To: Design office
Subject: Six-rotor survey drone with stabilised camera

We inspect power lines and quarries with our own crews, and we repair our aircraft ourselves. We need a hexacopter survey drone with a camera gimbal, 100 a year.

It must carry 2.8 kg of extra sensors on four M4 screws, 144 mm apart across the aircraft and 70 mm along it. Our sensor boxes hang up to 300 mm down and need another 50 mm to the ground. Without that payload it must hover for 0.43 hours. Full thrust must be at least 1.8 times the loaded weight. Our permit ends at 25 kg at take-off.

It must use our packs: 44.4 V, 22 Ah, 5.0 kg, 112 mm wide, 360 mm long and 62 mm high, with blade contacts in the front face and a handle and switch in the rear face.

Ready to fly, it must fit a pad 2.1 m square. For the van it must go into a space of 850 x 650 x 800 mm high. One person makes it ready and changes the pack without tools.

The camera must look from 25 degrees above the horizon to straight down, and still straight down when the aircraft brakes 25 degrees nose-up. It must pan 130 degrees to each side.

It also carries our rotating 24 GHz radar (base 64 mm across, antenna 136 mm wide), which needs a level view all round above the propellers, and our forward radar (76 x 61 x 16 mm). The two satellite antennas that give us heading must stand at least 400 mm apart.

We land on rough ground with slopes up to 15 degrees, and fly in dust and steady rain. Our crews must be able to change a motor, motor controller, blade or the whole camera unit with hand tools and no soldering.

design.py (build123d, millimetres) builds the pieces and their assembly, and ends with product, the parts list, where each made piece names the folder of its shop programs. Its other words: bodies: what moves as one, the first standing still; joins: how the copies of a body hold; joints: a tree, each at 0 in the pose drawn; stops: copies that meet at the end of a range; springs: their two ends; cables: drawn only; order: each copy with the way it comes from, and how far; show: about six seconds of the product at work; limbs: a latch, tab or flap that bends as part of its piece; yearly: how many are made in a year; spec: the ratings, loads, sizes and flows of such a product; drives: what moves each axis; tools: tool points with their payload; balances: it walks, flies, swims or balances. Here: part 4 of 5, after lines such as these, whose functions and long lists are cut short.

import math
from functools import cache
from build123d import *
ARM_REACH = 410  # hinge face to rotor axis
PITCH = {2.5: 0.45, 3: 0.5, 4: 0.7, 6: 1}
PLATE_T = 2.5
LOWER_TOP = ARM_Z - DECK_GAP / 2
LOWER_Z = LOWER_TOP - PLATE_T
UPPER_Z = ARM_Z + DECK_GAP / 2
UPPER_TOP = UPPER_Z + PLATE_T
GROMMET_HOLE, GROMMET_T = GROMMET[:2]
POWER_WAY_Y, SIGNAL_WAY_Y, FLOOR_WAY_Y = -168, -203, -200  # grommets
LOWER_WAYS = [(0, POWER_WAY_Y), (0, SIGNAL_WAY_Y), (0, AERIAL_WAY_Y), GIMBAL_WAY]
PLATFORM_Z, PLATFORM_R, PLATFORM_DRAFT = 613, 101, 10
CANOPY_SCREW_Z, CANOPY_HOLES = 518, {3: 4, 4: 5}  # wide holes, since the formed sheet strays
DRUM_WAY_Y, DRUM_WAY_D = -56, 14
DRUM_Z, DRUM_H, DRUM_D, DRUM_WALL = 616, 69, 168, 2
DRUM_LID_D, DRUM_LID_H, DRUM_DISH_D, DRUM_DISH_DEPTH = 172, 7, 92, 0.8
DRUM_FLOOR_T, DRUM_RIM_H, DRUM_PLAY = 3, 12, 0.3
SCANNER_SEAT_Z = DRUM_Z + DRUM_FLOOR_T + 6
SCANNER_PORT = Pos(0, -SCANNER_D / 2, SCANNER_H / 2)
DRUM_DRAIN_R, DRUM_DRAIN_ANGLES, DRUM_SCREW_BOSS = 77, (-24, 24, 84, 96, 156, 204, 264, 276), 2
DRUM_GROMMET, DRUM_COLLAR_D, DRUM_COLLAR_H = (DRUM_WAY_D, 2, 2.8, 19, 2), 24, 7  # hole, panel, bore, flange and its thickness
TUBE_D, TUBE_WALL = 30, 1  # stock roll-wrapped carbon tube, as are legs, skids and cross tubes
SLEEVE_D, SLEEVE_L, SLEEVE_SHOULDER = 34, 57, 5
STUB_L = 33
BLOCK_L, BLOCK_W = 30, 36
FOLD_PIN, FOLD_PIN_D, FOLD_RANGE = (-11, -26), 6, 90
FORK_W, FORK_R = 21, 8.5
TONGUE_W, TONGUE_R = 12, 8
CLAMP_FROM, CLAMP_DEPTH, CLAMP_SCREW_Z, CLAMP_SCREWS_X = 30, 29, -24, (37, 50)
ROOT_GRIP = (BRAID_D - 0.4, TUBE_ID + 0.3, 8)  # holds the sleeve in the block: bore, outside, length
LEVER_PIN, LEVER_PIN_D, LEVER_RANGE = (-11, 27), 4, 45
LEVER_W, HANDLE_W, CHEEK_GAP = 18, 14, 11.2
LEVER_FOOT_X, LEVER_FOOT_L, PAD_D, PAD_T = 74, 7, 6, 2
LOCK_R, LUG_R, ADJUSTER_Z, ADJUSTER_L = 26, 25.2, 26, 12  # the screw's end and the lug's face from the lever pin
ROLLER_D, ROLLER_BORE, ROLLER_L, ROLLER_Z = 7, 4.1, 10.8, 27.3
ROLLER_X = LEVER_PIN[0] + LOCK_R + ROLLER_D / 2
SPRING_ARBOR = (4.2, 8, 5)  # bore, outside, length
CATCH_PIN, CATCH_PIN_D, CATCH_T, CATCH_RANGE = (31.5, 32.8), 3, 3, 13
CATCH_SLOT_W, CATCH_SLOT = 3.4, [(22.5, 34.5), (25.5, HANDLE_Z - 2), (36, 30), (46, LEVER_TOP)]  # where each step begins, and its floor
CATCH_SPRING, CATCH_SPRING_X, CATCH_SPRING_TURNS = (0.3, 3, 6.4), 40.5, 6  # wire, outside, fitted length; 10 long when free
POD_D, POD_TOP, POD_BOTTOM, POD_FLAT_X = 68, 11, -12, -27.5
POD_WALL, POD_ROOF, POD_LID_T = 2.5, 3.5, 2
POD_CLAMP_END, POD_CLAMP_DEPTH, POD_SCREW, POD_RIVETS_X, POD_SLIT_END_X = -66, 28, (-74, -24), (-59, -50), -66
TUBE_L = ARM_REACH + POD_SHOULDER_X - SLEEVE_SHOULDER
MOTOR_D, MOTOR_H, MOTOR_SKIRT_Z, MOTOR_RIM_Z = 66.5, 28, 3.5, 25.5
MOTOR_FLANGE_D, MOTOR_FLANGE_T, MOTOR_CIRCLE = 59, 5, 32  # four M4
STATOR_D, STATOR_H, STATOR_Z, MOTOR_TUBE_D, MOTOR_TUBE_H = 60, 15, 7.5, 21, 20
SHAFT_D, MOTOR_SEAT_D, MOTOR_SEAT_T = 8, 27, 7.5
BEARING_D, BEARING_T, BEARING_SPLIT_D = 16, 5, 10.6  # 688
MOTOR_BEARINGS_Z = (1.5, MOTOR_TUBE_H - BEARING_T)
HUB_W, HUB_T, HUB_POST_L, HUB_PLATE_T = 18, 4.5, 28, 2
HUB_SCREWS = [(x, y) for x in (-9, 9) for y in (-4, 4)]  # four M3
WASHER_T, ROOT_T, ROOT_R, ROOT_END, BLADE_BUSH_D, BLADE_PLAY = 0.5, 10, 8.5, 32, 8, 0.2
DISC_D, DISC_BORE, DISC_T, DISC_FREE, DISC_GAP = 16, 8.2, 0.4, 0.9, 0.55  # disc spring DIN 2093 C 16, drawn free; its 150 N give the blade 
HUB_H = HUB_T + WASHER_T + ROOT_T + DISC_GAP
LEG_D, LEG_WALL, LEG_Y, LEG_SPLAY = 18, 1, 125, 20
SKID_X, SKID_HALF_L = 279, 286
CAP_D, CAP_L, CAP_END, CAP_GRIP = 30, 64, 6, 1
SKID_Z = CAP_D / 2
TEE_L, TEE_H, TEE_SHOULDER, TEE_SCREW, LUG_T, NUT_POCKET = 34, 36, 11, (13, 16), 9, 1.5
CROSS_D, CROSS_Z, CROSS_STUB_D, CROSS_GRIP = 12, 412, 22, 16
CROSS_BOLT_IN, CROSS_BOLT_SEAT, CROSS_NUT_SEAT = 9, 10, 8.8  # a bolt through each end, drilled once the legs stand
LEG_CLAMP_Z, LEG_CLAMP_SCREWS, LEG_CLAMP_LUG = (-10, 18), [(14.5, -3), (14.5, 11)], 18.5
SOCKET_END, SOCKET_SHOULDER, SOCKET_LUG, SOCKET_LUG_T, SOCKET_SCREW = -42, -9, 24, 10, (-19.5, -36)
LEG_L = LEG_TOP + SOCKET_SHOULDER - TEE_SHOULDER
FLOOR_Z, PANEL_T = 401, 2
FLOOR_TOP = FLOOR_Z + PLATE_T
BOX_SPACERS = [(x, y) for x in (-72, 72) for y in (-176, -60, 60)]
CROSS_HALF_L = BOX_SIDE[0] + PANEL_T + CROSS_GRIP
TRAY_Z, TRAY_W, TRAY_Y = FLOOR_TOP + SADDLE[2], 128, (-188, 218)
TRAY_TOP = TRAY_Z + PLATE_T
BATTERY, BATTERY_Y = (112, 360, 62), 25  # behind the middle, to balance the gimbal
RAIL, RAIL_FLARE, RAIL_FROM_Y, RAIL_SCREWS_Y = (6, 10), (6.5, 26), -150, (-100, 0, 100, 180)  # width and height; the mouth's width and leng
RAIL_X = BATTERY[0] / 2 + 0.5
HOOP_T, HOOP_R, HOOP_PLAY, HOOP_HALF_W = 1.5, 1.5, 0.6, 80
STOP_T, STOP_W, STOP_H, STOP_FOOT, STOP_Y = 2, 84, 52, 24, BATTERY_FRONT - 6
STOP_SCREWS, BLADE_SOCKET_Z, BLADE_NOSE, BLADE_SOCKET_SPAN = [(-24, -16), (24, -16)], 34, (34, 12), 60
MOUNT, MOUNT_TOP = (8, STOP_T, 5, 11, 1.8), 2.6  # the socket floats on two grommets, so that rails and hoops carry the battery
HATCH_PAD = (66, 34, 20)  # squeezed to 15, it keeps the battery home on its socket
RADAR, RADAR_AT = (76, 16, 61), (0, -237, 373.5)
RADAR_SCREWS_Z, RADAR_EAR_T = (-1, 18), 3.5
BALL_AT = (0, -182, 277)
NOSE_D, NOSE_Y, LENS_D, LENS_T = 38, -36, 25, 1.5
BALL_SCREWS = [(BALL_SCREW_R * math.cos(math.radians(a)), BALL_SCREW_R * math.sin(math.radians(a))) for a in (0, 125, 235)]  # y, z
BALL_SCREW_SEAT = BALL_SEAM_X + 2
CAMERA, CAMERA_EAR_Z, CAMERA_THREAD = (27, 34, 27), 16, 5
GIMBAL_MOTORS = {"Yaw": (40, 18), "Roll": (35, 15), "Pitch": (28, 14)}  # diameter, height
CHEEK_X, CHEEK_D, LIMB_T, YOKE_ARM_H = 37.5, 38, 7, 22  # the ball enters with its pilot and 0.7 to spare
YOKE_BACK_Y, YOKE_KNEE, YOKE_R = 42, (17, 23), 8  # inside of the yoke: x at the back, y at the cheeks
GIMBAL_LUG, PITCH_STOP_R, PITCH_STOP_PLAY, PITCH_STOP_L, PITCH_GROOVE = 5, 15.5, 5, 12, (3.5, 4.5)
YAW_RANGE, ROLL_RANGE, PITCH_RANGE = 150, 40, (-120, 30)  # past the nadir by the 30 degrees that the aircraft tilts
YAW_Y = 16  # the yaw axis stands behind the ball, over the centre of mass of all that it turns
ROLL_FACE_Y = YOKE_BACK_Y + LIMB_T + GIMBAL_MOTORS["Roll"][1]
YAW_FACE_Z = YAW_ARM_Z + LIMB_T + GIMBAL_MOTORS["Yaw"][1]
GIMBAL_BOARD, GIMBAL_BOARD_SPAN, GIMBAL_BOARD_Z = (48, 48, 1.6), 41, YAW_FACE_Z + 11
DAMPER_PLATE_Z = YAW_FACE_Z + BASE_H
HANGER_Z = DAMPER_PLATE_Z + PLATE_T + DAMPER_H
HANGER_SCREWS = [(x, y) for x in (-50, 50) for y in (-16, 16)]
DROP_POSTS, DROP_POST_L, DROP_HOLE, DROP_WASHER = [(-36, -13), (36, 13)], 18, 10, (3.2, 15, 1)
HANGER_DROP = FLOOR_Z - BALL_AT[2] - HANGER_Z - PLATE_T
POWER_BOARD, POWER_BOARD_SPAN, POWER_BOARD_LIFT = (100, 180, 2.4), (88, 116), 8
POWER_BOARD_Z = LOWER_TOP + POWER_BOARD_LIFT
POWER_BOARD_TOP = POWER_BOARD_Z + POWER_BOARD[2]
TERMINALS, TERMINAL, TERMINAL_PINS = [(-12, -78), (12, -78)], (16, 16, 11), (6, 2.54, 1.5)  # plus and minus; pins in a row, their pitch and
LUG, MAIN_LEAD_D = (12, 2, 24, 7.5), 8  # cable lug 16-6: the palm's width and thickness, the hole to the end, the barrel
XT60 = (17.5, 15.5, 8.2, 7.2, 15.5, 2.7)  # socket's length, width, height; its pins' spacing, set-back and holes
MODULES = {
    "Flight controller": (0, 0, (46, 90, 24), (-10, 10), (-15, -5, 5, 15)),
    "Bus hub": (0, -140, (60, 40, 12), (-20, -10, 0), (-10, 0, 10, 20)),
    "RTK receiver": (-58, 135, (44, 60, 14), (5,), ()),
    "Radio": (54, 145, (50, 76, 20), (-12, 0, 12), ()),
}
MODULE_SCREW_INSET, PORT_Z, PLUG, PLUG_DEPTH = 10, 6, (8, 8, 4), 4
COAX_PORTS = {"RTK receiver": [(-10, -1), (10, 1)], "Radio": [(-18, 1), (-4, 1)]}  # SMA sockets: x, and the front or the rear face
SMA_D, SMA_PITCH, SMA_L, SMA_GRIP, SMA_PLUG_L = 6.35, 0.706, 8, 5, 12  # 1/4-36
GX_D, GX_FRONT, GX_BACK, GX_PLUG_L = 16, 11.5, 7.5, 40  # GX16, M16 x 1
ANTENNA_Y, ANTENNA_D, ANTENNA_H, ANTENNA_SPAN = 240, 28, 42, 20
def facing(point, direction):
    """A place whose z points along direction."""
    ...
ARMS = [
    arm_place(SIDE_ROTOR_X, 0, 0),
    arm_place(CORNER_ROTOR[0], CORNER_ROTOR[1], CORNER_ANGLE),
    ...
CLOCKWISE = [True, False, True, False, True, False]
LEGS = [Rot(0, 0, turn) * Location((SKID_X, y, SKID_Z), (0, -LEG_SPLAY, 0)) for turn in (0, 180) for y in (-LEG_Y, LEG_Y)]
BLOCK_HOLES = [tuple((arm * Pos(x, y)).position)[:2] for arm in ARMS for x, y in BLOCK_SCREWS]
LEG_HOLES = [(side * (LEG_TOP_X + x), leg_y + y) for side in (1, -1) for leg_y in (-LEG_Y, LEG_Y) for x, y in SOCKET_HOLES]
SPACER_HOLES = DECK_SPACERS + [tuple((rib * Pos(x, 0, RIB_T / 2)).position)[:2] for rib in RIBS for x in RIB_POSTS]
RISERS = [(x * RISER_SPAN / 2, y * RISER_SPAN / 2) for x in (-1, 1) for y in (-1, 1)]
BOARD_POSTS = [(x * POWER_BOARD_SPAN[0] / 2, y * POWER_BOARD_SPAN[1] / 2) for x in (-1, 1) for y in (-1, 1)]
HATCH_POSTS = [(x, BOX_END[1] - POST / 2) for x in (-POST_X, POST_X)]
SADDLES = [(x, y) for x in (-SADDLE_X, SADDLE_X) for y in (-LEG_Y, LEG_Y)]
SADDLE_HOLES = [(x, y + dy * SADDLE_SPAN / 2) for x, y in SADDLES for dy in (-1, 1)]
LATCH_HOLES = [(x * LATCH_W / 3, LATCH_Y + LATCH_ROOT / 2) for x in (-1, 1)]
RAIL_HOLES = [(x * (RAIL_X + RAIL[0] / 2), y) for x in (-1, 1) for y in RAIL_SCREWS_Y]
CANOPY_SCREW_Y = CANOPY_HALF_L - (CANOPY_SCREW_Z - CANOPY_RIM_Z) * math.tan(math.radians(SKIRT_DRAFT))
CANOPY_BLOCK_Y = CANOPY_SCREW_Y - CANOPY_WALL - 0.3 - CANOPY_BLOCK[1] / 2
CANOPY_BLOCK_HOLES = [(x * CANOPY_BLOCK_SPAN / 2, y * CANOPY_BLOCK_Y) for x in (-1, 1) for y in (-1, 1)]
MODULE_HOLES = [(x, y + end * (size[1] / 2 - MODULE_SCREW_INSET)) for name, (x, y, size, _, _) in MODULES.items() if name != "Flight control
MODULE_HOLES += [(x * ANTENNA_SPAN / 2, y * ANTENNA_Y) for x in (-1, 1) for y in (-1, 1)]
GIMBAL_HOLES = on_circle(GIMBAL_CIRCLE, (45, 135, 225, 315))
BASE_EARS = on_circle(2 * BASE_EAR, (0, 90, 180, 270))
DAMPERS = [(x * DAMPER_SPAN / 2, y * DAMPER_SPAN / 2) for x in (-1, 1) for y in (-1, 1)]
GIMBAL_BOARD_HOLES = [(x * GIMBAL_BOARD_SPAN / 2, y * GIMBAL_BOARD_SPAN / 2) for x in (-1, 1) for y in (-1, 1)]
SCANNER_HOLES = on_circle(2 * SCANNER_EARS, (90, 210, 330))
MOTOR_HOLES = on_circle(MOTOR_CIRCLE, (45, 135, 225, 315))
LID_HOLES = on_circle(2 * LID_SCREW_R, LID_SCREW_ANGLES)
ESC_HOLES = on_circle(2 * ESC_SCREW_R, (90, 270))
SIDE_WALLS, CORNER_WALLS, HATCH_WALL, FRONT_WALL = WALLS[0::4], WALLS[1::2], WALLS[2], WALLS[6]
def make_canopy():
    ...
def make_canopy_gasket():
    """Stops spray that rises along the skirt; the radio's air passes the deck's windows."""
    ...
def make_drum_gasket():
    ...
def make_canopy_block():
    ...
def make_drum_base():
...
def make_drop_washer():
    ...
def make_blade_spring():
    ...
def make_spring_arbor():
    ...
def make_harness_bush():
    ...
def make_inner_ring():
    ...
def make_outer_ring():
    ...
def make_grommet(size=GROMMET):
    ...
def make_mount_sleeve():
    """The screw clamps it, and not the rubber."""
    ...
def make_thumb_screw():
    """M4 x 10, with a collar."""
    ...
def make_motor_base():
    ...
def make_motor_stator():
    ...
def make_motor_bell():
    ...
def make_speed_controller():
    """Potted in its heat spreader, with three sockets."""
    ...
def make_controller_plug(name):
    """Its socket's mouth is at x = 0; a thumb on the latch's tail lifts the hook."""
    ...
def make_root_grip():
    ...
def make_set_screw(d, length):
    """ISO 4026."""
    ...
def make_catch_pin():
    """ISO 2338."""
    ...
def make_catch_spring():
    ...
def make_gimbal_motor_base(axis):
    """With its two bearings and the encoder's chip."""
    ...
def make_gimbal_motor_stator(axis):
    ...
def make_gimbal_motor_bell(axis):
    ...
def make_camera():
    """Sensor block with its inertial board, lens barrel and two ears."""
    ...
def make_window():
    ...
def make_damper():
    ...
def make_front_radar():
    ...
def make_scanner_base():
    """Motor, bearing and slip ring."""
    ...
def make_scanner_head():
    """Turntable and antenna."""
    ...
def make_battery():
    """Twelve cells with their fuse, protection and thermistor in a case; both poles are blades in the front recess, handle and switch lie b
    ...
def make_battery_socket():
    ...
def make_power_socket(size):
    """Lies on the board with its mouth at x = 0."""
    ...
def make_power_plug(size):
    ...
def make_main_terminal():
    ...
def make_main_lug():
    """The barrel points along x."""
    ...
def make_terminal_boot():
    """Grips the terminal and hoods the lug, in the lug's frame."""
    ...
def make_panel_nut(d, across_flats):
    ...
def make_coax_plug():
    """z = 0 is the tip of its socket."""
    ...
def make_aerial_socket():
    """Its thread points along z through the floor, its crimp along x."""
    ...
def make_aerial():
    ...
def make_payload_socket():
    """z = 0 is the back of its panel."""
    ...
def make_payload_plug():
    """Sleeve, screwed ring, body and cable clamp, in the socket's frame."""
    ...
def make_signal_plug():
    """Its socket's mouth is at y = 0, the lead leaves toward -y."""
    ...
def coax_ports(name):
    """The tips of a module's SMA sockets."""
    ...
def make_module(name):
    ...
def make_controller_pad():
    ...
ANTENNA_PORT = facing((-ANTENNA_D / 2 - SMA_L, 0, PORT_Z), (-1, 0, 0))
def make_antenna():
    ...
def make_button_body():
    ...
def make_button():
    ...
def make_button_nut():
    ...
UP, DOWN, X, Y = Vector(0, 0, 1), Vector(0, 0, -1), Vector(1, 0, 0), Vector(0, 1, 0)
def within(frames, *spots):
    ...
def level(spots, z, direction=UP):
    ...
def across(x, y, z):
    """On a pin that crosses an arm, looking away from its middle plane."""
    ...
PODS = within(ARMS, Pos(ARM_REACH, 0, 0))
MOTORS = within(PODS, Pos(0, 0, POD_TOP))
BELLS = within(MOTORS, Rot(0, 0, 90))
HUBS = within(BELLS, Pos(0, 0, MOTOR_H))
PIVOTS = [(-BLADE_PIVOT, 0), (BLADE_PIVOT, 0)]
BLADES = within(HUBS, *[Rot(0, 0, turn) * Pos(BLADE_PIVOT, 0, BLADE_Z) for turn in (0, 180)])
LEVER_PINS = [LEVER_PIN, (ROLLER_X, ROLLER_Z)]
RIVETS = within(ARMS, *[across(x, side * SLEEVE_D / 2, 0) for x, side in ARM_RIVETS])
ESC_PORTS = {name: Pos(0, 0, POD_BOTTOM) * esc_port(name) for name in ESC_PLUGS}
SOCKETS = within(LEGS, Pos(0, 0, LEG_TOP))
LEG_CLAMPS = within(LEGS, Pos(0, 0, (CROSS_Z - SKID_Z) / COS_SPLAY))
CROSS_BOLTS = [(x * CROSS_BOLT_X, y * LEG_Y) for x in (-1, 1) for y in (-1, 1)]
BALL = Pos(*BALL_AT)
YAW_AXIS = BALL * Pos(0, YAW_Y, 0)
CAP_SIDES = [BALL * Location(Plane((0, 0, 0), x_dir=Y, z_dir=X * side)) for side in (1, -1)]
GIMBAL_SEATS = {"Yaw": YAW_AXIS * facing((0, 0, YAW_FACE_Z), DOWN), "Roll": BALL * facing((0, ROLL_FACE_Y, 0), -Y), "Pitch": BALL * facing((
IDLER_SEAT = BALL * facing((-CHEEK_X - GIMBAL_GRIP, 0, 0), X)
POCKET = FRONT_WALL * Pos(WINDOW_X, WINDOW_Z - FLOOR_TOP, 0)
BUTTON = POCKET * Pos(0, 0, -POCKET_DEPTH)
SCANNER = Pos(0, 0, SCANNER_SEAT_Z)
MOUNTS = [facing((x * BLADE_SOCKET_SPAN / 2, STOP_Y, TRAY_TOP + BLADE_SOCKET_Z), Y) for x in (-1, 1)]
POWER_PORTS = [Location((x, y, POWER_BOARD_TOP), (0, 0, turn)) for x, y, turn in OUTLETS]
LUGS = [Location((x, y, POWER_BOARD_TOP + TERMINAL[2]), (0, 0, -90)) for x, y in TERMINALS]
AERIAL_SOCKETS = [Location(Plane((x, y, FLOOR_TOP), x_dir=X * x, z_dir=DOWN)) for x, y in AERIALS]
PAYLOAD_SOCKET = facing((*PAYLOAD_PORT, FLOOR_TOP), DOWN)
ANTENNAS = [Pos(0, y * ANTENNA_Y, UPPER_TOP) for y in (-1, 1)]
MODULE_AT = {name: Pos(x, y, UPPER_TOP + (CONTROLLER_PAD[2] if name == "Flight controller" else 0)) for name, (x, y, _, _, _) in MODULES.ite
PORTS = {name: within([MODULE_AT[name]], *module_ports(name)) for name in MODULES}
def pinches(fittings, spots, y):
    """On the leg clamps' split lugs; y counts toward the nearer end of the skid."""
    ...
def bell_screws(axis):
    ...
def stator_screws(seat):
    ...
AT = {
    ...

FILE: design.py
    "Lower spacer screw": level(SPACER_HOLES, LOWER_Z, DOWN),
    "Upper spacer screw": level(SPACER_HOLES, UPPER_TOP),
    "Lower deck screw": level(BLOCK_HOLES, LOWER_Z, DOWN),
    "Upper deck screw": level(BLOCK_HOLES, UPPER_TOP),
    "Grommet": [Pos(x, y, z + GROMMET_T) for (x, y), z in [*[(spot, LOWER_Z) for spot in LOWER_WAYS], ((0, SIGNAL_WAY_Y), UPPER_Z), ((0, FLOOR_WAY_Y), FLOOR_Z)]],
    "Canopy": [Pos()],
    "Canopy gasket": [Pos(0, 0, UPPER_TOP)],
    "Canopy block": [Pos(0, y * CANOPY_BLOCK_Y, LOWER_TOP) for y in (-1, 1)],
    "Canopy block screw": level(CANOPY_BLOCK_HOLES, LOWER_Z, DOWN),
    "Canopy screw": [facing((0, y * (CANOPY_SCREW_Y + 0.15), CANOPY_SCREW_Z), Y * y) for y in (-1, 1)],
    "Drum riser": level(RISERS, UPPER_TOP),
    "Riser screw": level(RISERS, UPPER_Z, DOWN),
    "Drum gasket": [Pos(0, 0, PLATFORM_Z)],
    "Drum base": [Pos(0, 0, DRUM_Z)],
    "Drum screw": level(RISERS, DRUM_Z + DRUM_FLOOR_T + DRUM_SCREW_BOSS),
    "Drum grommet": [Pos(0, DRUM_WAY_Y, DRUM_Z + DRUM_COLLAR_H)],
    "Drum cover": [Pos(0, 0, DRUM_Z)],
    "Drum lid": [Pos(0, 0, DRUM_Z)],
    "Drum lid screw": within([Pos(0, 0, DRUM_Z)], *round_drum(DRUM_LID_D / 2)),
    "Scanner base": [SCANNER],
    "Scanner head": [SCANNER],
    "Scanner screw": level(SCANNER_HOLES, SCANNER_SEAT_Z + 2),
    "Hinge base": ARMS,
    "Hinge sleeve": ARMS,
    "Hinge bush": within(ARMS, *[across(FOLD_PIN[0], side * TONGUE_W / 2, FOLD_PIN[1]) for side in (1, -1)]),
    "Fold pin": within(ARMS, across(FOLD_PIN[0], FORK_W / 2, FOLD_PIN[1])),
    "Fold clip": within(ARMS, Location(Plane((FOLD_PIN[0], -FORK_W / 2 - 0.15, FOLD_PIN[1]), x_dir=UP, z_dir=-Y))),
    "Lock lever": ARMS,
    "Lever pad": within(ARMS, Pos(LEVER_FOOT_X, 0, TUBE_D / 2 + PAD_T)),
    "Lever pin": within(ARMS, *[across(x, LEVER_W / 2, z) for x, z in LEVER_PINS]),
    "Lever clip": within(ARMS, *[Location(Plane((x, -LEVER_W / 2 - 0.15, z), x_dir=DOWN, z_dir=-Y)) for x, z in LEVER_PINS]),
    "Lock roller": within(ARMS, facing((ROLLER_X, 0, ROLLER_Z), Y)),
    "Lever spring": within(ARMS, Pos(LEVER_PIN[0], 0, LEVER_PIN[1]) * Location(Plane.XZ)),
    "Spring arbor": within(ARMS, facing((LEVER_PIN[0], -SPRING_ARBOR[2] / 2, LEVER_PIN[1]), Y)),
    "Lock screw": within(ARMS, facing((LEVER_PIN[0] + LOCK_R - ADJUSTER_L, 0, ADJUSTER_Z), -X)),
    "Safety catch": within(ARMS, Location(Plane.XZ.offset(-CATCH_T / 2))),
    "Catch pin": within(ARMS, facing((CATCH_PIN[0], -HANDLE_W / 2, CATCH_PIN[1]), Y)),
    "Catch spring": within(ARMS, Pos(CATCH_SPRING_X, 0, CATCH_SLOT[2][1])),
    "Cable guide": within(ARMS, facing((0, 0, 0), X), facing((0, 0, 0), -X)),
    "Root grip": within(ARMS, facing((ROOT_GRIP[2] - STUB_L - BLOCK_L, 0, 0), -X)),
    "Arm tube": within(ARMS, Location(Plane((SLEEVE_SHOULDER, 0, 0), x_dir=DOWN, z_dir=X))),
    "Clamp screw": within(ARMS, *[across(x, TONGUE_W / 2, CLAMP_SCREW_Z) for x in CLAMP_SCREWS_X], across(ARM_REACH + POD_SCREW[0], TONGUE_W / 2, POD_SCREW[1])),
    "Rivet": RIVETS,
    "Rivet mandrel": RIVETS,
    "Motor pod": PODS,
    "Pod cable bush": within(PODS, Location(Plane.YZ.offset(POD_FLAT_X + POD_WALL))),
    "Harness bush": within([BALL], facing((0, YOKE_BACK_Y + LIMB_T, 0), -Y), facing((0, YAW_Y, YAW_ARM_TOP), DOWN)),
    "Pod lid": within(PODS, Pos(0, 0, POD_BOTTOM - POD_LID_T)),
    "Lid screw": within(PODS, *level(LID_HOLES, POD_BOTTOM - POD_LID_T, DOWN)),
    "Speed controller": within(PODS, Pos(0, 0, POD_BOTTOM)),
    **{name: within(PODS, port) for name, port in ESC_PORTS.items()},
    "Phase seal": MOTORS,
    "Controller screw": within(PODS, *level(ESC_HOLES, POD_BOTTOM - POD_LID_T, DOWN)),
    "Motor base": MOTORS,
    "Motor stator": within(MOTORS, Pos(0, 0, STATOR_Z)),
    "Motor bearing outer ring": within(MOTORS, *[Pos(0, 0, z) for z in MOTOR_BEARINGS_Z]),
    "Motor bearing inner ring": within(MOTORS, *[Pos(0, 0, z) for z in MOTOR_BEARINGS_Z]),
    "Motor bell": BELLS,
    "Motor screw": within(MOTORS, *level(MOTOR_HOLES, -POD_ROOF, DOWN)),
    "Propeller hub": HUBS,
    "Hub plate": within(HUBS, Pos(0, 0, HUB_H)),
    "Hub screw": within(HUBS, *level(HUB_SCREWS, HUB_H + HUB_PLATE_T)),
    "Blade bolt": within(HUBS, *level(PIVOTS, HUB_H + HUB_PLATE_T)),
    "Blade washer": within(BLADES, Pos(0, 0, -ROOT_T / 2 - WASHER_T)),
    "Blade spring": within(BLADES, Pos(0, 0, (ROOT_T + DISC_GAP - DISC_FREE) / 2)),
    "Blade CW": [at for k, at in enumerate(BLADES) if CLOCKWISE[k // 2]],
    "Blade CCW": [at for k, at in enumerate(BLADES) if not CLOCKWISE[k // 2]],
    "Blade bush": within(BLADES, Pos(0, 0, (DISC_GAP - WASHER_T) / 2)),
    "Leg socket": SOCKETS,
    "Socket screw": level(LEG_HOLES, LOWER_TOP),
    "Socket pinch screw": within(SOCKETS, across(SOCKET_SCREW[0], SOCKET_LUG_T / 2, SOCKET_SCREW[1])),
    "Leg": within(LEGS, Pos(0, 0, TEE_SHOULDER)),
    "Leg clamp": LEG_CLAMPS,
    "Leg clamp screw": pinches(LEG_CLAMPS, LEG_CLAMP_SCREWS, LUG_T / 2),
    "Leg clamp nut": pinches(LEG_CLAMPS, LEG_CLAMP_SCREWS, -LUG_T / 2),
    "Skid tee": LEGS,
    "Tee screw": within(LEGS, *[facing((LUG_T / 2, y * TEE_SCREW[0], TEE_SCREW[1]), X) for y in (-1, 1)]),
    "Tee nut": within(LEGS, *[Location(Plane((NUT_POCKET - LUG_T / 2, y * TEE_SCREW[0], TEE_SCREW[1]), x_dir=UP, z_dir=-X)) for y in (-1, 1)]),
    "Skid": [facing((x * SKID_X, -SKID_HALF_L, SKID_Z), Y) for x in (1, -1)],
    "Skid cap": [facing((x * SKID_X, y * (SKID_HALF_L + CAP_END), SKID_Z), -Y * y) for x in (1, -1) for y in (-1, 1)],
    "Cross tube": [Location(Plane((-CROSS_HALF_L, y * LEG_Y, CROSS_Z), x_dir=UP, z_dir=X)) for y in (-1, 1)],
    "Cross bolt": level(CROSS_BOLTS, CROSS_Z - CROSS_BOLT_SEAT, DOWN),
    "Cross nut": level(CROSS_BOLTS, CROSS_Z + CROSS_NUT_SEAT),
    "Side panel": SIDE_WALLS,
    "Corner panel": [wall * Location((0, 0, PANEL_T), (0, 180, 0)) if k % 2 else wall for k, wall in enumerate(CORNER_WALLS)],
    "Front panel": [FRONT_WALL],
    "Hatch": [HATCH_WALL],
    "Hatch pad": [HATCH_WALL * Pos(0, TRAY_TOP - FLOOR_TOP + BATTERY[2] - HATCH_PAD[1] / 2 - 2, -HATCH_PAD[2])],
    "Thumb screw": within([HATCH_WALL], *level(HATCH_HOLES, PANEL_T)),
    "Hatch post": [Pos(x, y, FLOOR_TOP) for x, y in HATCH_POSTS],
    "Box spacer": level(BOX_SPACERS, FLOOR_TOP),
    "Box top screw": level(BOX_SPACERS + HATCH_POSTS, LOWER_TOP),
    "Floor screw": level(BOX_SPACERS + HATCH_POSTS, FLOOR_Z, DOWN),
    "Box floor": [Pos(0, 0, FLOOR_Z)],
    "Tray saddle": [Pos(x, y, FLOOR_TOP) for x, y in SADDLES],
    "Saddle screw": level(SADDLE_HOLES, FLOOR_Z, DOWN),
    "Battery tray": [Pos(0, 0, TRAY_Z)],
    "Battery rail": [Location((side * RAIL_X, 0, TRAY_TOP + RAIL[1] / 2), (0, turn, 0)) for side, turn in ((1, 0), (-1, 180))],
    "Rail screw": level(RAIL_HOLES, TRAY_Z, DOWN),
    "Battery latch": [Pos(0, 0, TRAY_TOP)],
    "Latch screw": level(LATCH_HOLES, FLOOR_Z, DOWN),
    "Battery hoop": [Pos(0, y * LEG_Y, TRAY_TOP) for y in (-1, 1)],
    "Hoop screw": level(SADDLE_HOLES, TRAY_TOP + HOOP_T),
    "Battery stop": [Pos(0, STOP_Y, TRAY_TOP)],
    "Stop screw": level(STOP_HOLES, TRAY_TOP + STOP_T),
    "Stop nut": level(STOP_HOLES, TRAY_Z, DOWN),
    "Battery socket": [Pos(0, STOP_Y - STOP_T - MOUNT[4], TRAY_TOP + BLADE_SOCKET_Z)],
    "Socket grommet": MOUNTS,
    "Socket sleeve": MOUNTS,
    "Battery socket screw": within(MOUNTS, Pos(0, 0, MOUNT_TOP)),
    "Battery": [Pos(0, BATTERY_Y, TRAY_TOP)],
    "Button pocket": [POCKET],
    "Arming switch": [BUTTON],
    "Arming button": [BUTTON],
    "Arming switch nut": [BUTTON],
    "Radar bracket": [Pos(*RADAR_AT)],
    "Bracket screw": within([FRONT_WALL], *level(BRACKET_HOLES, 0, DOWN)),
    "Front radar": [Pos(*RADAR_AT)],
    "Radar screw": within([Pos(*RADAR_AT)], *[facing((x * (RADAR[0] / 2 + RADAR_EAR_T + 0.2), 0, z), X * x) for x in (-1, 1) for z in RADAR_SCREWS_Z]),

    "Hanger standoff": within([YAW_AXIS], *level(HANGER_SCREWS, HANGER_Z + PLATE_T)),
    "Standoff screw": within([YAW_AXIS], *level(HANGER_SCREWS, FLOOR_TOP - BALL_AT[2])),
    "Hanger screw": within([YAW_AXIS], *level(HANGER_SCREWS, HANGER_Z, DOWN)),
    "Hanger plate": [YAW_AXIS * Pos(0, 0, HANGER_Z)],
    "Drop post": within([YAW_AXIS], *level(DROP_POSTS, HANGER_Z - DROP_POST_L)),
    "Drop post screw": within([YAW_AXIS], *level(DROP_POSTS, HANGER_Z + PLATE_T)),
    "Drop washer": within([YAW_AXIS], *level(DROP_POSTS, HANGER_Z - DROP_POST_L, DOWN)),
    "Drop washer screw": within([YAW_AXIS], *level(DROP_POSTS, HANGER_Z - DROP_POST_L - DROP_WASHER[2], DOWN)),
    "Damper": within([YAW_AXIS], *level(DAMPERS, DAMPER_PLATE_Z + PLATE_T)),
    "Damper plate": [YAW_AXIS * Pos(0, 0, DAMPER_PLATE_Z)],
    "Damper plate screw": within([YAW_AXIS], *level(BASE_EARS, DAMPER_PLATE_Z + PLATE_T)),
    "Gimbal base": [YAW_AXIS * Pos(0, 0, YAW_FACE_Z)],
    "Gimbal board": [YAW_AXIS * Pos(0, 0, GIMBAL_BOARD_Z)],
    "Gimbal board screw": within([YAW_AXIS], *level(GIMBAL_BOARD_HOLES, GIMBAL_BOARD_Z + GIMBAL_BOARD[2])),
    **{f"{axis} motor {part}": [seat * Pos(0, 0, 4.5 if part == "stator" else 0)] for axis, seat in GIMBAL_SEATS.items() for part in ("base", "stator", "bell")},
    **{f"{axis} stator screw": stator_screws(seat) for axis, seat in GIMBAL_SEATS.items()},
    **{f"{axis} bell screw": bell_screws(axis) for axis in GIMBAL_SEATS},
    "Yaw arm": [BALL],
    "Roll skirt": [BALL * Location(Plane((0, ROLL_FACE_Y, 0), x_dir=X, z_dir=-Y))],
    "Gimbal yoke": [BALL],
    "Yoke strip": [BALL],
    "Yaw strip": [BALL],
    "Gimbal cover": [BALL * facing(point, way) for point, way in (((CHEEK_X + LIMB_T, 0, 0), X), ((-CHEEK_X - LIMB_T, 0, 0), -X), ((0, ROLL_FACE_Y + LIMB_T, 0), Y))],
    "Idler stub": [IDLER_SEAT],
    "Idler screw": within([IDLER_SEAT], *level(IDLER_HOLES, -IDLER_FLANGE[1], DOWN)),
    "Pitch stop screw": [BALL * PITCH_STOP],
    "Idler bearing outer ring": [CAP_SIDES[1] * Pos(0, 0, IDLER_BEARING_X - BEARING_T)],
    "Idler bearing inner ring": [CAP_SIDES[1] * Pos(0, 0, IDLER_BEARING_X - BEARING_T)],
    "Ball shell": [BALL],
    "Drive cap": CAP_SIDES[:1],
    "Idler cap": CAP_SIDES[1:],
    "Ball screw": within(CAP_SIDES, *level(BALL_SCREWS, BALL_SCREW_SEAT)),
    "Camera": [BALL],
    "Camera screw": within(CAP_SIDES[:1], *level(CAMERA_EARS, CAMERA[0] / 2 - 2, DOWN)),
    "Window": [BALL * facing((0, NOSE_Y + LENS_T + 1.5, 0), -Y)],
    "Power board": [Pos(0, 0, POWER_BOARD_Z)],
    "Board standoff": level(BOARD_POSTS, LOWER_TOP),
    "Board foot screw": level(BOARD_POSTS, LOWER_Z, DOWN),
    "Board screw": level(BOARD_POSTS, POWER_BOARD_TOP),
    "Arm socket": POWER_PORTS,
    "Arm plug": POWER_PORTS,
    "Main terminal": level(TERMINALS, POWER_BOARD_TOP),
    "Main lug": LUGS,
    "Terminal screw": within(LUGS, Pos(0, 0, LUG[1])),
    "Terminal boot": LUGS,
    **{name: [at] for name, at in MODULE_AT.items()},
    "Controller pad": [Pos(x * 14, y * 34, UPPER_TOP) for x in (-1, 1) for y in (-1, 1)],
    "Antenna": ANTENNAS,
    "Coax plug": [MODULE_AT[name] * port for name in COAX_PORTS for port in coax_ports(name)] + within(ANTENNAS, ANTENNA_PORT),
    "Aerial socket": AERIAL_SOCKETS,
    "Aerial nut": within(AERIAL_SOCKETS, Pos(0, 0, PLATE_T)),
    "Aerial": within(AERIAL_SOCKETS, Pos(0, 0, SMA_PLUG_L)),
    "Payload socket": [PAYLOAD_SOCKET],
    "Payload nut": [PAYLOAD_SOCKET * Pos(0, 0, PLATE_T)],
    "Payload plug": [PAYLOAD_SOCKET],
    "Module screw": level(MODULE_HOLES, UPPER_Z, DOWN),
    "Signal plug": [port for name in MODULES for port in PORTS[name]] + [SCANNER * SCANNER_PORT],
}

SCREWS = {
    ("ISO4762", 3, 10): ["Socket pinch screw"],
    ("ISO4762", 3, 12): ["Clamp screw"],
    ("ISO4762", 3, 14): ["Tee screw", "Leg clamp screw"],
    ("ISO7380", 2.5, 6): ["Idler screw", "Yaw stator screw", "Roll stator screw", "Pitch stator screw", "Pitch bell screw", "Camera screw"],
    ("ISO7380", 2.5, 10): ["Yaw bell screw", "Roll bell screw"],
    ("ISO7380", 3, 6): ["Controller screw", "Standoff screw", "Hanger screw", "Board foot screw", "Board screw", "Module screw", "Drop post screw", "Drop washer screw"],
    ("ISO7380", 3, 8): ["Lid screw", "Radar screw"],
    ("ISO7380", 3, 10): ["Lower spacer screw", "Upper spacer screw", "Canopy block screw", "Canopy screw", "Box top screw", "Floor screw", "Stop screw"],
    ("ISO7380", 3, 12): ["Battery socket screw"],
    ("ISO7380", 3, 25): ["Hub screw", "Cross bolt"],
    ("ISO7380", 4, 8): ["Motor screw"],
    ("ISO7380", 4, 10): ["Lower deck screw", "Upper deck screw", "Riser screw", "Socket screw"],
    ("ISO7380", 4, 18): ["Blade bolt", "Drum screw"],
    ("ISO7380", 6, 10): ["Terminal screw"],
    ("TAPPING", 2.2, 6.5): ["Gimbal board screw", "Drum lid screw"],
    ("TAPPING", 2.2, 9.5): ["Damper plate screw", "Ball screw"],
    ("TAPPING", 2.9, 9.5): ["Scanner screw", "Saddle screw", "Rail screw", "Latch screw"],
    ("TAPPING", 2.9, 13): ["Hoop screw", "Bracket screw"],
}
SCREW_OF = {name: size for size, names in SCREWS.items() for name in names}


def copies(name, piece=None):
    """A piece, or the screw of that name, at each of its places."""
    return [at * (piece or make_screw(*SCREW_OF[name])) for at in AT[name]]


if __name__ == "__main__":
    assembly = Compound(children=[
        *copies("Lower deck", make_lower_deck()),  # Lower deck
        *copies("Upper deck", make_upper_deck()),  # Upper deck
        *copies("Deck spacer", make_deck_spacer()),  # Deck spacer
        *copies("Deck rib", make_deck_rib()),  # Deck rib
        *copies("Lower spacer screw"),  # Lower spacer screw
        *copies("Upper spacer screw"),  # Upper spacer screw
        *copies("Lower deck screw"),  # Lower deck screw
        *copies("Upper deck screw"),  # Upper deck screw
        *copies("Grommet", make_grommet()),  # Grommet
        *copies("Canopy", make_canopy()),  # Canopy
        *copies("Canopy gasket", make_canopy_gasket()),  # Canopy gasket
        *copies("Canopy block", make_canopy_block()),  # Canopy block
        *copies("Canopy block screw"),  # Canopy block screw
        *copies("Canopy screw"),  # Canopy screw
        *copies("Drum riser", make_drum_riser()),  # Drum riser
        *copies("Riser screw"),  # Riser screw
        *copies("Drum gasket", make_drum_gasket()),  # Drum gasket
        *copies("Drum base", make_drum_base()),  # Drum base
        *copies("Drum screw"),  # Drum screw
        *copies("Drum grommet", make_grommet(DRUM_GROMMET)),  # Drum grommet
        *copies("Drum cover", make_drum_cover()),  # Drum cover
        *copies("Drum lid", make_drum_lid()),  # Drum lid
        *copies("Drum lid screw"),  # Drum lid screw
        *copies("Scanner base", make_scanner_base()),  # Scanner base
        *copies("Scanner head", make_scanner_head()),  # Scanner head
        *copies("Scanner screw"),  # Scanner screw
        *copies("Hinge base", make_hinge_base()),  # Hinge base
        *copies("Hinge sleeve", make_hinge_sleeve()),  # Hinge sleeve
        *copies("Hinge bush", make_hinge_bush()),  # Hinge bush
        *copies("Fold pin", make_fold_pin()),  # Fold pin
        *copies("Fold clip", make_clip(FOLD_PIN_D)),  # Fold clip
        *copies("Lock lever", make_lock_lever()),  # Lock lever
        *copies("Lever pad", make_lever_pad()),  # Lever pad
        *copies("Lever pin", make_lever_pin()),  # Lever pin
        *copies("Lever clip", make_clip(LEVER_PIN_D)),  # Lever clip
        *copies("Lock roller", make_lock_roller()),  # Lock roller
        *copies("Lever spring", make_lever_spring()),  # Lever spring
        *copies("Spring arbor", make_spring_arbor()),  # Spring arbor
        *copies("Lock screw", make_set_screw(6, ADJUSTER_L)),  # Lock screw
        *copies("Safety catch", make_safety_catch()),  # Safety catch
        *copies("Catch pin", make_catch_pin()),  # Catch pin
        *copies("Catch spring", make_catch_spring()),  # Catch spring
        *copies("Cable guide", make_cable_guide()),  # Cable guide
        *copies("Root grip", make_root_grip()),  # Root grip
        *copies("Arm tube", make_arm_tube()),  # Arm tube
        *copies("Clamp screw"),  # Clamp screw
        *copies("Rivet", make_rivet()),  # Rivet
        *copies("Rivet mandrel", make_rivet_mandrel()),  # Rivet mandrel
        *copies("Motor pod", make_motor_pod()),  # Motor pod
        *copies("Pod cable bush", make_pod_cable_bush()),  # Pod cable bush
        *copies("Harness bush", make_harness_bush()),  # Harness bush
        *copies("Pod lid", make_pod_lid()),  # Pod lid
        *copies("Lid screw"),  # Lid screw
        *copies("Speed controller", make_speed_controller()),  # Speed controller
        *copies("Controller plug", make_controller_plug("Controller plug")),  # Controller plug
        *copies("Controller bus plug", make_controller_plug("Controller bus plug")),  # Controller bus plug
        *copies("Phase plug", make_controller_plug("Phase plug")),  # Phase plug
        *copies("Phase seal", make_phase_seal()),  # Phase seal
        *copies("Controller screw"),  # Controller screw
        *copies("Motor base", make_motor_base()),  # Motor base
        *copies("Motor stator", make_motor_stator()),  # Motor stator
        *copies("Motor bearing outer ring", make_outer_ring()),  # Motor bearing outer ring
        *copies("Motor bearing inner ring", make_inner_ring()),  # Motor bearing inner ring
        *copies("Motor bell", make_motor_bell()),  # Motor bell
        *copies("Motor screw"),  # Motor screw
        *copies("Propeller hub", make_propeller_hub()),  # Propeller hub
        *copies("Hub plate", make_hub_plate()),  # Hub plate
        *copies("Hub screw"),  # Hub screw
        *copies("Blade bolt"),  # Blade bolt
        *copies("Blade washer", make_blade_washer()),  # Blade washer
        *copies("Blade spring", make_blade_spring()),  # Blade spring
        *copies("Blade CW", make_blade_cw()),  # Blade CW
        *copies("Blade CCW", make_blade_ccw()),  # Blade CCW
        *copies("Blade bush", make_blade_bush()),  # Blade bush
        *copies("Leg socket", make_leg_socket()),  # Leg socket
        *copies("Socket screw"),  # Socket screw
        *copies("Socket pinch screw"),  # Socket pinch screw
        *copies("Leg", make_leg()),  # Leg
        *copies("Leg clamp", make_leg_clamp()),  # Leg clamp
        *copies("Leg clamp screw"),  # Leg clamp screw
        *copies("Leg clamp nut", make_lock_nut()),  # Leg clamp nut
        *copies("Skid tee", make_skid_tee()),  # Skid tee
        *copies("Tee screw"),  # Tee screw
        *copies("Tee nut", make_lock_nut()),  # Tee nut
        *copies("Skid", make_skid()),  # Skid
        *copies("Skid cap", make_skid_cap()),  # Skid cap
        *copies("Cross tube", make_cross_tube()),  # Cross tube
        *copies("Cross bolt"),  # Cross bolt
        *copies("Cross nut", make_lock_nut()),  # Cross nut
        *copies("Side panel", make_side_panel()),  # Side panel
        *copies("Corner panel", make_corner_panel()),  # Corner panel
        *copies("Front panel", make_front_panel()),  # Front panel
        *copies("Hatch", make_hatch()),  # Hatch
        *copies("Hatch pad", make_hatch_pad()),  # Hatch pad
        *copies("Thumb screw", make_thumb_screw()),  # Thumb screw
        *copies("Hatch post", make_hatch_post()),  # Hatch post
        *copies("Box spacer", make_box_spacer()),  # Box spacer
        *copies("Box top screw"),  # Box top screw
        *copies("Floor screw"),  # Floor screw
        *copies("Box floor", make_box_floor()),  # Box floor
        *copies("Tray saddle", make_tray_saddle()),  # Tray saddle
        *copies("Saddle screw"),  # Saddle screw
        *copies("Battery tray", make_battery_tray()),  # Battery tray
        *copies("Battery rail", make_battery_rail()),  # Battery rail
        *copies("Rail screw"),  # Rail screw
        *copies("Battery latch", make_battery_latch()),  # Battery latch
        *copies("Latch screw"),  # Latch screw
        *copies("Battery hoop", make_battery_hoop()),  # Battery hoop
        *copies("Hoop screw"),  # Hoop screw
        *copies("Battery stop", make_battery_stop()),  # Battery stop
        *copies("Stop screw"),  # Stop screw
        *copies("Stop nut", make_lock_nut()),  # Stop nut
        *copies("Battery socket", make_battery_socket()),  # Battery socket
        *copies("Socket grommet", make_grommet(MOUNT)),  # Socket grommet
        *copies("Socket sleeve", make_mount_sleeve()),  # Socket sleeve
        *copies("Battery socket screw"),  # Battery socket screw
        *copies("Battery", make_battery()),  # Battery
        *copies("Button pocket", make_button_pocket()),  # Button pocket
        *copies("Arming switch", make_button_body()),  # Arming switch
        *copies("Arming button", make_button()),  # Arming button
        *copies("Arming switch nut", make_button_nut()),  # Arming switch nut
        *copies("Radar bracket", make_radar_bracket()),  # Radar bracket
        *copies("Bracket screw"),  # Bracket screw
        *copies("Front radar", make_front_radar()),  # Front radar
        *copies("Radar screw"),  # Radar screw
        *copies("Hanger standoff", make_standoff(HANGER_DROP)),  # Hanger standoff
        *copies("Standoff screw"),  # Standoff screw
        *copies("Hanger screw"),  # Hanger screw
        *copies("Hanger plate", make_hanger_plate()),  # Hanger plate
        *copies("Drop post", make_standoff(DROP_POST_L)),  # Drop post
        *copies("Drop post screw"),  # Drop post screw
        *copies("Drop washer", make_drop_washer()),  # Drop washer
        *copies("Drop washer screw"),  # Drop washer screw
        *copies("Damper", make_damper()),  # Damper
        *copies("Damper plate", make_damper_plate()),  # Damper plate
        *copies("Damper plate screw"),  # Damper plate screw
        *copies("Gimbal base", make_gimbal_base()),  # Gimbal base
        *copies("Gimbal board", make_gimbal_board()),  # Gimbal board
        *copies("Gimbal board screw"),  # Gimbal board screw
        *copies("Yaw motor base", make_gimbal_motor_base("Yaw")),  # Yaw motor base
        *copies("Yaw motor stator", make_gimbal_motor_stator("Yaw")),  # Yaw motor stator
        *copies("Yaw motor bell", make_gimbal_motor_bell("Yaw")),  # Yaw motor bell
        *copies("Roll motor base", make_gimbal_motor_base("Roll")),  # Roll motor base
        *copies("Roll motor stator", make_gimbal_motor_stator("Roll")),  # Roll motor stator
        *copies("Roll motor bell", make_gimbal_motor_bell("Roll")),  # Roll motor bell
        *copies("Pitch motor base", make_gimbal_motor_base("Pitch")),  # Pitch motor base
        *copies("Pitch motor stator", make_gimbal_motor_stator("Pitch")),  # Pitch motor stator
        *copies("Pitch motor bell", make_gimbal_motor_bell("Pitch")),  # Pitch motor bell
        *copies("Yaw stator screw"),  # Yaw stator screw
        *copies("Roll stator screw"),  # Roll stator screw
        *copies("Pitch stator screw"),  # Pitch stator screw
        *copies("Yaw bell screw"),  # Yaw bell screw
        *copies("Roll bell screw"),  # Roll bell screw
        *copies("Pitch bell screw"),  # Pitch bell screw
        *copies("Yaw arm", make_yaw_arm()),  # Yaw arm
        *copies("Roll skirt", make_roll_skirt()),  # Roll skirt
        *copies("Gimbal yoke", make_gimbal_yoke()),  # Gimbal yoke
        *copies("Yoke strip", make_yoke_strip()),  # Yoke strip
        *copies("Yaw strip", make_yaw_strip()),  # Yaw strip
        *copies("Gimbal cover", make_gimbal_cover()),  # Gimbal cover
        *copies("Idler stub", make_idler_stub()),  # Idler stub
        *copies("Idler screw"),  # Idler screw
        *copies("Pitch stop screw", make_set_screw(3, PITCH_STOP_L)),  # Pitch stop screw
        *copies("Idler bearing outer ring", make_outer_ring()),  # Idler bearing outer ring
        *copies("Idler bearing inner ring", make_inner_ring()),  # Idler bearing inner ring
        *copies("Ball shell", make_ball_shell()),  # Ball shell
        *copies("Drive cap", make_drive_cap()),  # Drive cap
        *copies("Idler cap", make_idler_cap()),  # Idler cap
        *copies("Ball screw"),  # Ball screw
        *copies("Camera", make_camera()),  # Camera
        *copies("Camera screw"),  # Camera screw
        *copies("Window", make_window()),  # Window
        *copies("Power board", make_power_board()),  # Power board
        *copies("Board standoff", make_standoff(POWER_BOARD_LIFT)),  # Board standoff
        *copies("Board foot screw"),  # Board foot screw
        *copies("Board screw"),  # Board screw
        *copies("Arm socket", make_power_socket(XT60)),  # Arm socket
        *copies("Arm plug", make_power_plug(XT60)),  # Arm plug
        *copies("Main terminal", make_main_terminal()),  # Main terminal
        *copies("Main lug", make_main_lug()),  # Main lug
        *copies("Terminal screw"),  # Terminal screw
        *copies("Terminal boot", make_terminal_boot()),  # Terminal boot
        *copies("Flight controller", make_module("Flight controller")),  # Flight controller
        *copies("Bus hub", make_module("Bus hub")),  # Bus hub
        *copies("RTK receiver", make_module("RTK receiver")),  # RTK receiver
        *copies("Radio", make_module("Radio")),  # Radio
        *copies("Controller pad", make_controller_pad()),  # Controller pad
        *copies("Antenna", make_antenna()),  # Antenna
        *copies("Coax plug", make_coax_plug()),  # Coax plug
        *copies("Aerial socket", make_aerial_socket()),  # Aerial socket
        *copies("Aerial nut", make_panel_nut(SMA_D, 8)),  # Aerial nut
        *copies("Aerial", make_aerial()),  # Aerial
        *copies("Payload socket", make_payload_socket()),  # Payload socket
        *copies("Payload nut", make_panel_nut(GX_D, 18)),  # Payload nut
        *copies("Payload plug", make_payload_plug()),  # Payload plug
        *copies("Module screw"),  # Module screw
        *copies("Signal plug", make_signal_plug()),  # Signal plug
    ])


# ======== The product's description


def made(material, finish, *names, **more):
    return {name: {"folder": name.lower().replace(" ", "_"), "material": material, "finish": finish, **more} for name in names}


def bought(what, material, finish, grams, **more):
    return {"bought": what, "material": material, "finish": finish, "grams": grams, **more}


def tapped(d, spots, start, end):
    return [{"male": False, "d": d, "pitch": PITCH[d], "from": [x, y, start], "to": [x, y, end]} for x, y in spots]


def tapped_along(d, start, end):
    return {"male": False, "d": d, "pitch": PITCH[d], "from": list(start), "to": list(end)}


def standoff(length):
    return bought(f"hexagon standoff M3 x {length:g}, female-female, 5.5 across flats, brass", "brass", "brass", round(0.176 * length, 2), threads=tapped(3, [(0, 0)], 0, length / 2) + tapped(3, [(0, 0)], length, length / 2))


def carbon_tube(d, wall, length):
    return bought(f"roll-wrapped carbon fibre tube {d} x {d - 2 * wall}, twill, cut to {length:.0f}", "carbon fibre and epoxy", "#262628 plastic", round(0.00155 * math.pi * (d - wall) * wall * length, 1))


def fine_thread(d, pitch, male, start, end, place=Pos()):
    return {"male": male, "d": d, "pitch": pitch, "from": list((place * Pos(0, 0, start)).position), "to": list((place * Pos(0, 0, end)).position)}


def sma(male, place=Pos(), length=SMA_GRIP):
    return fine_thread(SMA_D, SMA_PITCH, male, 0, -length, place)


def module(name, what, grams):
    reach, coax = MODULES[name][2][1] / 2 - MODULE_SCREW_INSET, coax_ports(name) if name in COAX_PORTS else []
    return bought(what, "aluminium", "dark grey anodised", grams, threads=tapped(3, [(0, -reach), (0, reach)], 0, 5) + [sma(True, port, SMA_L - 1) for port in coax])


def gimbal_motor(axis, size, grams):
    what, height = f"hollow-shaft brushless gimbal motor {size} with bearings and magnetic encoder, 12 V 0.8 A", GIMBAL_MOTORS[axis][1]
    return {
        f"{axis} motor base": bought(what, "aluminium", "black anodised", 0.2 * grams, threads=tapped(2.5, GIMBAL_HOLES, 0, 3)),
        f"{axis} motor stator": bought(what, "copper on silicon steel", "copper", 0.4 * grams),
        f"{axis} motor bell": bought(what, "aluminium and steel", "black anodised", 0.4 * grams, threads=tapped(2.5, GIMBAL_HOLES, height, height - 3)),
    }


MOTOR = "brushless outrunner motor 6015, 170 KV, 44.4 V 1200 W, with two 688 bearings"
SCANNER_UNIT = "rotating 24 GHz obstacle radar with motor and slip ring, 12 V 12 W"
PUSH_BUTTON = "panel push button 12 mm, momentary, flush, 2 A"
BULKHEAD = "right-angle SMA bulkhead socket, 50 ohm, for RG316"
GX_SOCKET = "GX aviation connector, 16 mm panel socket, 8 pins, 5 A"
BLIND_RIVET = "black stainless blind rivet 3.2 x 6, dome head, set in a 3.1 mm stack"
BLACK = "#1c1c1e"

PIECES = {
    **made("phenolic laminate", "#262628 plastic", "Lower deck", "Upper deck", "Side panel", "Corner panel", "Front panel", "Box floor", "Battery tray", "Hanger plate", "Damper plate"),
    **made("aluminium 6061-T6", "black anodised", "Deck spacer", "Deck rib", "Box spacer", "Drum riser", "Canopy block", "Hatch post", "Motor pod", "Leg socket", "Idler stub", "Yaw arm", "Gimbal yoke", "Drive cap", "Idler cap"),
    **made("aluminium 7075-T6", "black anodised", "Hinge base", "Hinge sleeve", "Lock lever", "Propeller hub", "Hub plate"),
    **made("aluminium 5052-H32", "black anodised", "Pod lid", "Hatch", "Battery hoop", "Battery stop"),
    **made("stainless steel 420", "blackened steel", "Fold pin", "Lever pin", "Lock roller"),
    **made("stainless spring steel 301", "stainless steel", "Lever spring", flexible=True),
    **made("stainless steel 304", "blackened steel", "Safety catch"),
    **made("brass C360", "brass", "Blade bush"),
    **made("ABS", "#2f9e57 paint", "Canopy"),
    **made("PA12", f"{BLACK} paint", "Drum base", "Drum cover", "Drum lid", "Gimbal cover", "Ball shell"),
    **made("PA12", f"{BLACK} plastic", "Cable guide", "Leg clamp", "Skid tee", "Tray saddle", "Button pocket", "Radar bracket", "Battery rail", "Battery latch", "Gimbal base", "Roll skirt", "Yoke strip", "Yaw strip"),
    **made("PA6-GF30", f"{BLACK} plastic", "Blade CW", "Blade CCW"),
    **made("rubber EPDM", "black rubber", "Skid cap"),
    **made("silicone", "black rubber", "Pod cable bush", "Phase seal"),
    **made("foam", "black foam", "Canopy gasket", "Drum gasket", "Hatch pad"),
    **made("FR4", "green plastic", "Power board", "Gimbal board"),
    **{name: {"bought": f"{standard} {'' if standard == 'TAPPING' else 'M'}{d}x{length}", "finish": "blackened steel"} for name, (standard, d, length) in SCREW_OF.items()},
    **{name: {"bought": "ISO10511 M3", "finish": "blackened steel"} for name in ("Leg clamp nut", "Tee nut", "Stop nut", "Cross nut")},
    "Arm tube": carbon_tube(TUBE_D, TUBE_WALL, TUBE_L),
    "Leg": carbon_tube(LEG_D, LEG_WALL, LEG_L),
    "Skid": carbon_tube(LEG_D, LEG_WALL, 2 * SKID_HALF_L),
    "Cross tube": carbon_tube(CROSS_D, LEG_WALL, 2 * CROSS_HALF_L),
    "Lock screw": {"bought": f"ISO4026 M6x{ADJUSTER_L}", "finish": "blackened steel"},
    "Catch pin": {"bought": f"ISO2338 {CATCH_PIN_D}x{HANDLE_W}", "finish": "blackened steel"},
    "Catch spring": bought("compression spring 0.3 x 3 x 10, 6 coils, 0.6 N/mm", "stainless spring steel 301", "stainless steel", 0.03, flexible=True),
    "Root grip": bought("slit rubber cable bush 28 x 10, 8 long", "rubber EPDM", "black rubber", 5.2),
    "Controller plug": bought("sealed crimp plug, keyed and latching, 2 poles at 5.7 mm, 60 V 30 A", "PBT and tinned copper", "yellow plastic", 2),
    "Phase plug": bought("sealed crimp plug, keyed and latching, 3 poles at 5.7 mm, 60 V 30 A", "PBT and tinned copper", "blue plastic", 3),
    "Controller bus plug": bought("sealed signal plug, keyed and latching, 3 poles at 2 mm", "PBT", "grey plastic", 0.5),
    "Blade washer": bought("ptfe shim washer 8.4 x 16 x 0.5", "ptfe", "dark grey plastic", 0.16),
    "Blade spring": bought("disc spring washer 16 x 8.2 x 0.4, 0.9 high, series C", "stainless spring steel 301", "blackened steel", 0.47, flexible=True),
    "Spring arbor": bought("nylon spacer 4.2 x 8 x 5", "PA6", "black plastic", 0.2),
    "Harness bush": bought("silicone cable sleeve 6 x 8.5, 3 long", "silicone", "black rubber", 0.1),
    "Fold clip": {"bought": "DIN6799 4", "finish": "blackened steel"},
    "Lever clip": {"bought": "DIN6799 3.2", "finish": "blackened steel"},
    "Lever pad": {"bought": f"FOOT {PAD_D}x{PAD_T}"},
    "Idler bearing outer ring": {"bought": "BEARING 688"},
    "Idler bearing inner ring": {"bought": "BEARING 688"},
    "Hinge bush": bought("solid bronze flanged bush 6 x 8 x 6, flange 12, greased", "bronze CuSn8", "bronze", 1.7),
    "Rivet": bought(BLIND_RIVET, "stainless steel 304", "blackened steel", 0.47, set=True),
    "Rivet mandrel": bought(BLIND_RIVET, "stainless steel 304", "blackened steel", 0.18),
    "Grommet": bought("rubber grommet for a 25 mm hole, 25 x 19, 2 mm panel", "rubber", "black rubber", 2.99, flexible=True),
    "Socket grommet": bought("rubber grommet for an 8 mm hole, 8 x 5, 2 mm panel", "rubber", "black rubber", 0.45, flexible=True),
    "Drum grommet": bought("slit rubber sealing grommet for a 14 mm hole and a 3 mm lead, 2 mm panel", "rubber EPDM", "black rubber", 1.6, flexible=True),
    "Terminal boot": bought("silicone push-on cover for an M6 terminal 16 x 16 and its lug", "silicone", "black rubber", 3),
    "Socket sleeve": bought("flanged grommet sleeve 3.2 x 5 x 5.6, flange 9", "brass", "brass", 0.9),
    "Thumb screw": bought("knurled thumb screw M4 x 10 with a nylon locking patch, with collar, head 16 x 9.5", "stainless steel 303", "blackened steel", 8.5, threads=[{"male": True, "d": 4, "pitch": 0.7, "from": [0, 0, 0], "to": [0, 0, -10]}]),
    "Hanger standoff": standoff(HANGER_DROP),
    "Board standoff": standoff(POWER_BOARD_LIFT),
    "Drop post": standoff(DROP_POST_L),
    "Drop washer": bought("penny washer M3, 3.2 x 15 x 1", "stainless steel 304", "blackened steel", 1.3),
    "Pitch stop screw": {"bought": f"ISO4026 M3x{PITCH_STOP_L}", "finish": "blackened steel"},
    "Damper": bought("silicone gimbal damper ball 15 x 12, for 8 mm holes", "silicone", "black rubber", 1.6, flexible=True),
    "Motor base": bought(MOTOR, "aluminium 7075", "black anodised", 34, threads=tapped(4, MOTOR_HOLES, 0, MOTOR_FLANGE_T)),
    "Motor stator": bought(MOTOR, "copper on silicon steel", "copper", 170),
    "Motor bell": bought(MOTOR, "aluminium and steel", "black anodised", 112, threads=tapped(3, HUB_SCREWS, MOTOR_H, MOTOR_H - MOTOR_SEAT_T)),
    "Motor bearing outer ring": bought(MOTOR, "bearing steel", "steel", 2.8),
    "Motor bearing inner ring": bought(MOTOR, "bearing steel", "steel", 1.2),
    "Speed controller": bought("round brushless speed controller, potted, IP67, 12S 40 A, CAN", "FR4 potted in aluminium", "black plastic", 38, threads=tapped(3, ESC_HOLES, 0, 5)),
    **gimbal_motor("Yaw", 3506, 64),
    **gimbal_motor("Roll", 2804, 42),
    **gimbal_motor("Pitch", 2206, 30),
    "Camera": bought("4K camera module with lens and inertial sensor, 12 V 3 W", "aluminium and glass", "black plastic", 45),
    "Window": bought("coated optical window 25 x 1.5", "glass", "#5f86c8 glass", 1.9),
    "Front radar": bought("77 GHz obstacle radar, 12 V 2 W, CAN", "PBT", f"{BLACK} plastic", 90, threads=[tapped_along(3, (x * RADAR[0] / 2, 0, z), (x * (RADAR[0] / 2 - 6), 0, z)) for x in (-1, 1) for z in RADAR_SCREWS_Z]),
    "Scanner base": bought(SCANNER_UNIT, "aluminium", "dark grey anodised", 160),
    "Scanner head": bought(SCANNER_UNIT, "aluminium and FR4", "light grey plastic", 110),
    "Battery": bought("lithium battery 12S, 44.4 V 22 Ah, with 200 A fuse, protection board, thermistor and switch", "lithium cells in a PC case", "dark grey plastic", 5000),
    "Battery socket": bought("anti-spark blade socket for a drone battery, 60 V 200 A", "PA6 and copper", "yellow plastic", 38, threads=[tapped_along(3, (x * BLADE_SOCKET_SPAN / 2, 0, 0), (x * BLADE_SOCKET_SPAN / 2, -7, 0)) for x in (-1, 1)]),
    "Arm socket": bought("XT60PW board socket, 60 A", "PA6 and brass", "yellow plastic", 4),
    "Arm plug": bought("XT60 cable plug, 60 A", "PA6 and brass", "yellow plastic", 4),
    "Main terminal": bought("press-fit power terminal M6, 16 x 16, 36 pins, 250 A", "tinned brass", "nickel", 23, threads=tapped(6, [(0, 0)], TERMINAL[2], 1)),
    "Main lug": bought("tubular cable lug 16 mm2, M6", "tinned copper", "nickel", 5.5),
    "Coax plug": bought("SMA crimp plug with a thumb nut, 50 ohm, for RG316", "gold-plated brass", "brass", 3, threads=[sma(False)]),

    "Aerial socket": bought(BULKHEAD, "gold-plated brass", "brass", 7, threads=[sma(True, Pos(0, 0, SMA_PLUG_L), SMA_PLUG_L - 1)]),
    "Aerial nut": bought(BULKHEAD, "gold-plated brass", "brass", 0.4, threads=[sma(False, Pos(0, 0, 2), 2)]),
    "Aerial": bought("dipole rod aerial 2.4 GHz with SMA plug, 10 x 108", "TPE", "black plastic", 8, threads=[sma(False)]),
    "Payload socket": bought(GX_SOCKET, "nickel-plated zinc and phenolic", "nickel", 9, threads=[fine_thread(GX_D, 1, True, GX_FRONT, 1)]),
    "Payload nut": bought(GX_SOCKET, "nickel brass", "nickel", 1.4, threads=[fine_thread(GX_D, 1, False, 0, 2)]),
    "Payload plug": bought("GX aviation plug GX16-8, 8 contacts, 5 A", "nickel-plated zinc and phenolic", "nickel", 18, threads=[fine_thread(GX_D, 1, False, 5, GX_FRONT)]),
    "Signal plug": bought("JST GH cable plug", "PBT", "white plastic", 0.3),
    "Flight controller": bought("flight controller with three inertial units, barometer and compass, 5 V 3 W", "aluminium", "orange anodised", 90),
    "Controller pad": bought("self-adhesive damping pad 14 x 14 x 2", "foam", "dark grey foam", 0.1),
    "Bus hub": module("Bus hub", "CAN and Ethernet hub, 12 V 1 W", 30),
    "RTK receiver": module("RTK receiver", "dual-antenna RTK receiver, 5 V 1.5 W", 45),
    "Radio": module("Radio", "video and control radio with Ethernet port and fan, 12 V 8 W", 80),
    "Antenna": bought("helix GNSS antenna 28 x 42", "ABS", "white plastic", 20, threads=tapped(3, [(-ANTENNA_SPAN / 2, 0), (ANTENNA_SPAN / 2, 0)], 0, 5) + [sma(True, ANTENNA_PORT, SMA_L - 1)]),
    "Arming switch": bought(PUSH_BUTTON, "stainless steel 304", "stainless steel", 5, threads=[{"male": True, "d": 12, "pitch": 0.75, "from": [0, 0, 0], "to": [0, 0, -12]}]),
    "Arming button": bought(PUSH_BUTTON, "stainless steel 304", "stainless steel", 0.8),
    "Arming switch nut": bought(PUSH_BUTTON, "nickel brass", "nickel", 1.1, threads=[{"male": False, "d": 12, "pitch": 0.75, "from": [0, 0, -2], "to": [0, 0, -5]}]),
}


def every(*names):
    return [f"{name}-{k + 1}" for name in names for k in range(len(AT[name]))]


def share(k, *names, of=len(ARMS)):
    """The copies that belong to arm k, or to the k-th of so many like groups."""
    return [copy for name in names for n in [len(AT[name]) // of] for copy in every(name)[k * n : (k + 1) * n]]


def place_of(copy):
    name, _, number = copy.rpartition("-")
    return AT[name][int(number) - 1]


def point(place, x=0, y=0, z=0):
    return [round(v, 3) for v in (place * Pos(x, y, z)).position]


def way(place, direction=UP):
    return [round(v, 5) + 0 for v in (place * Pos(direction)).position - place.position]


def put(names, travel, direction=UP):
    """Steps that bring these copies in, each from a direction in its own frame."""
    steps = {}
    for copy in every(names) if isinstance(names, str) else names:
        steps.setdefault(tuple(way(place_of(copy), direction)), []).append(copy)
    return [{"put": some, "from": list(side), "travel": travel} for side, some in steps.items()]


def bring(names, side, travel):
    return [{"put": names, "from": list(side), "travel": travel}]


def group(name, *steps):
    return [{"group": name, "steps": [step for some in steps for step in some]}]


def first(*names):
    return [{"put": list(names)}]


def motor_parts(axis):
    return every(*[f"{axis} motor {part}" for part in ("base", "stator", "bell")])


BLADE_COPIES = [f"Blade {'CW' if CLOCKWISE[k // 2] else 'CCW'}-{2 * CLOCKWISE[: k // 2].count(CLOCKWISE[k // 2]) + k % 2 + 1}" for k in range(len(BLADES))]
MOTOR_PARTS = ("Motor base", "Motor stator", "Motor bearing outer ring", "Motor bearing inner ring", "Motor bell")

BODIES = {
    "frame": ["Lower deck-1"],
    "scanner": ["Scanner head-1"],
    "button": ["Arming button-1"],
    "yaw arm": every("Yaw arm", "Yaw strip", "Roll skirt", "Yaw motor bell", "Yaw bell screw", "Roll motor base", "Roll motor stator", "Roll stator screw") + ["Gimbal cover-3", "Harness bush-2"],
    "yoke": every("Gimbal yoke", "Yoke strip", "Roll motor bell", "Roll bell screw", "Pitch motor base", "Pitch motor stator", "Pitch stator screw", "Idler stub", "Idler screw", "Pitch stop screw", "Idler bearing inner ring") + ["Gimbal cover-1", "Gimbal cover-2", "Harness bush-1"],
    "ball": every("Ball shell", "Drive cap", "Idler cap", "Ball screw", "Camera", "Camera screw", "Window", "Pitch motor bell", "Pitch bell screw", "Idler bearing outer ring"),
}
JOINTS = [
    {"name": "gimbal yaw", "type": "hinge", "on": "frame", "moves": "yaw arm", "at": point(GIMBAL_SEATS["Yaw"]), "axis": [0, 0, 1], "range": [-YAW_RANGE, YAW_RANGE]},
    {"name": "gimbal roll", "type": "hinge", "on": "yaw arm", "moves": "yoke", "at": point(GIMBAL_SEATS["Roll"]), "axis": [0, 1, 0], "range": [-ROLL_RANGE, ROLL_RANGE]},
    {"name": "gimbal pitch", "type": "hinge", "on": "yoke", "moves": "ball", "at": point(BALL), "axis": [-1, 0, 0], "range": list(PITCH_RANGE)},
    {"name": "scan", "type": "hinge", "on": "frame", "moves": "scanner", "at": point(SCANNER), "axis": [0, 0, 1]},
    {"name": "arming", "type": "slide", "on": "frame", "moves": "button", "at": point(BUTTON), "axis": way(BUTTON, DOWN), "range": [0, 1.5]},
]
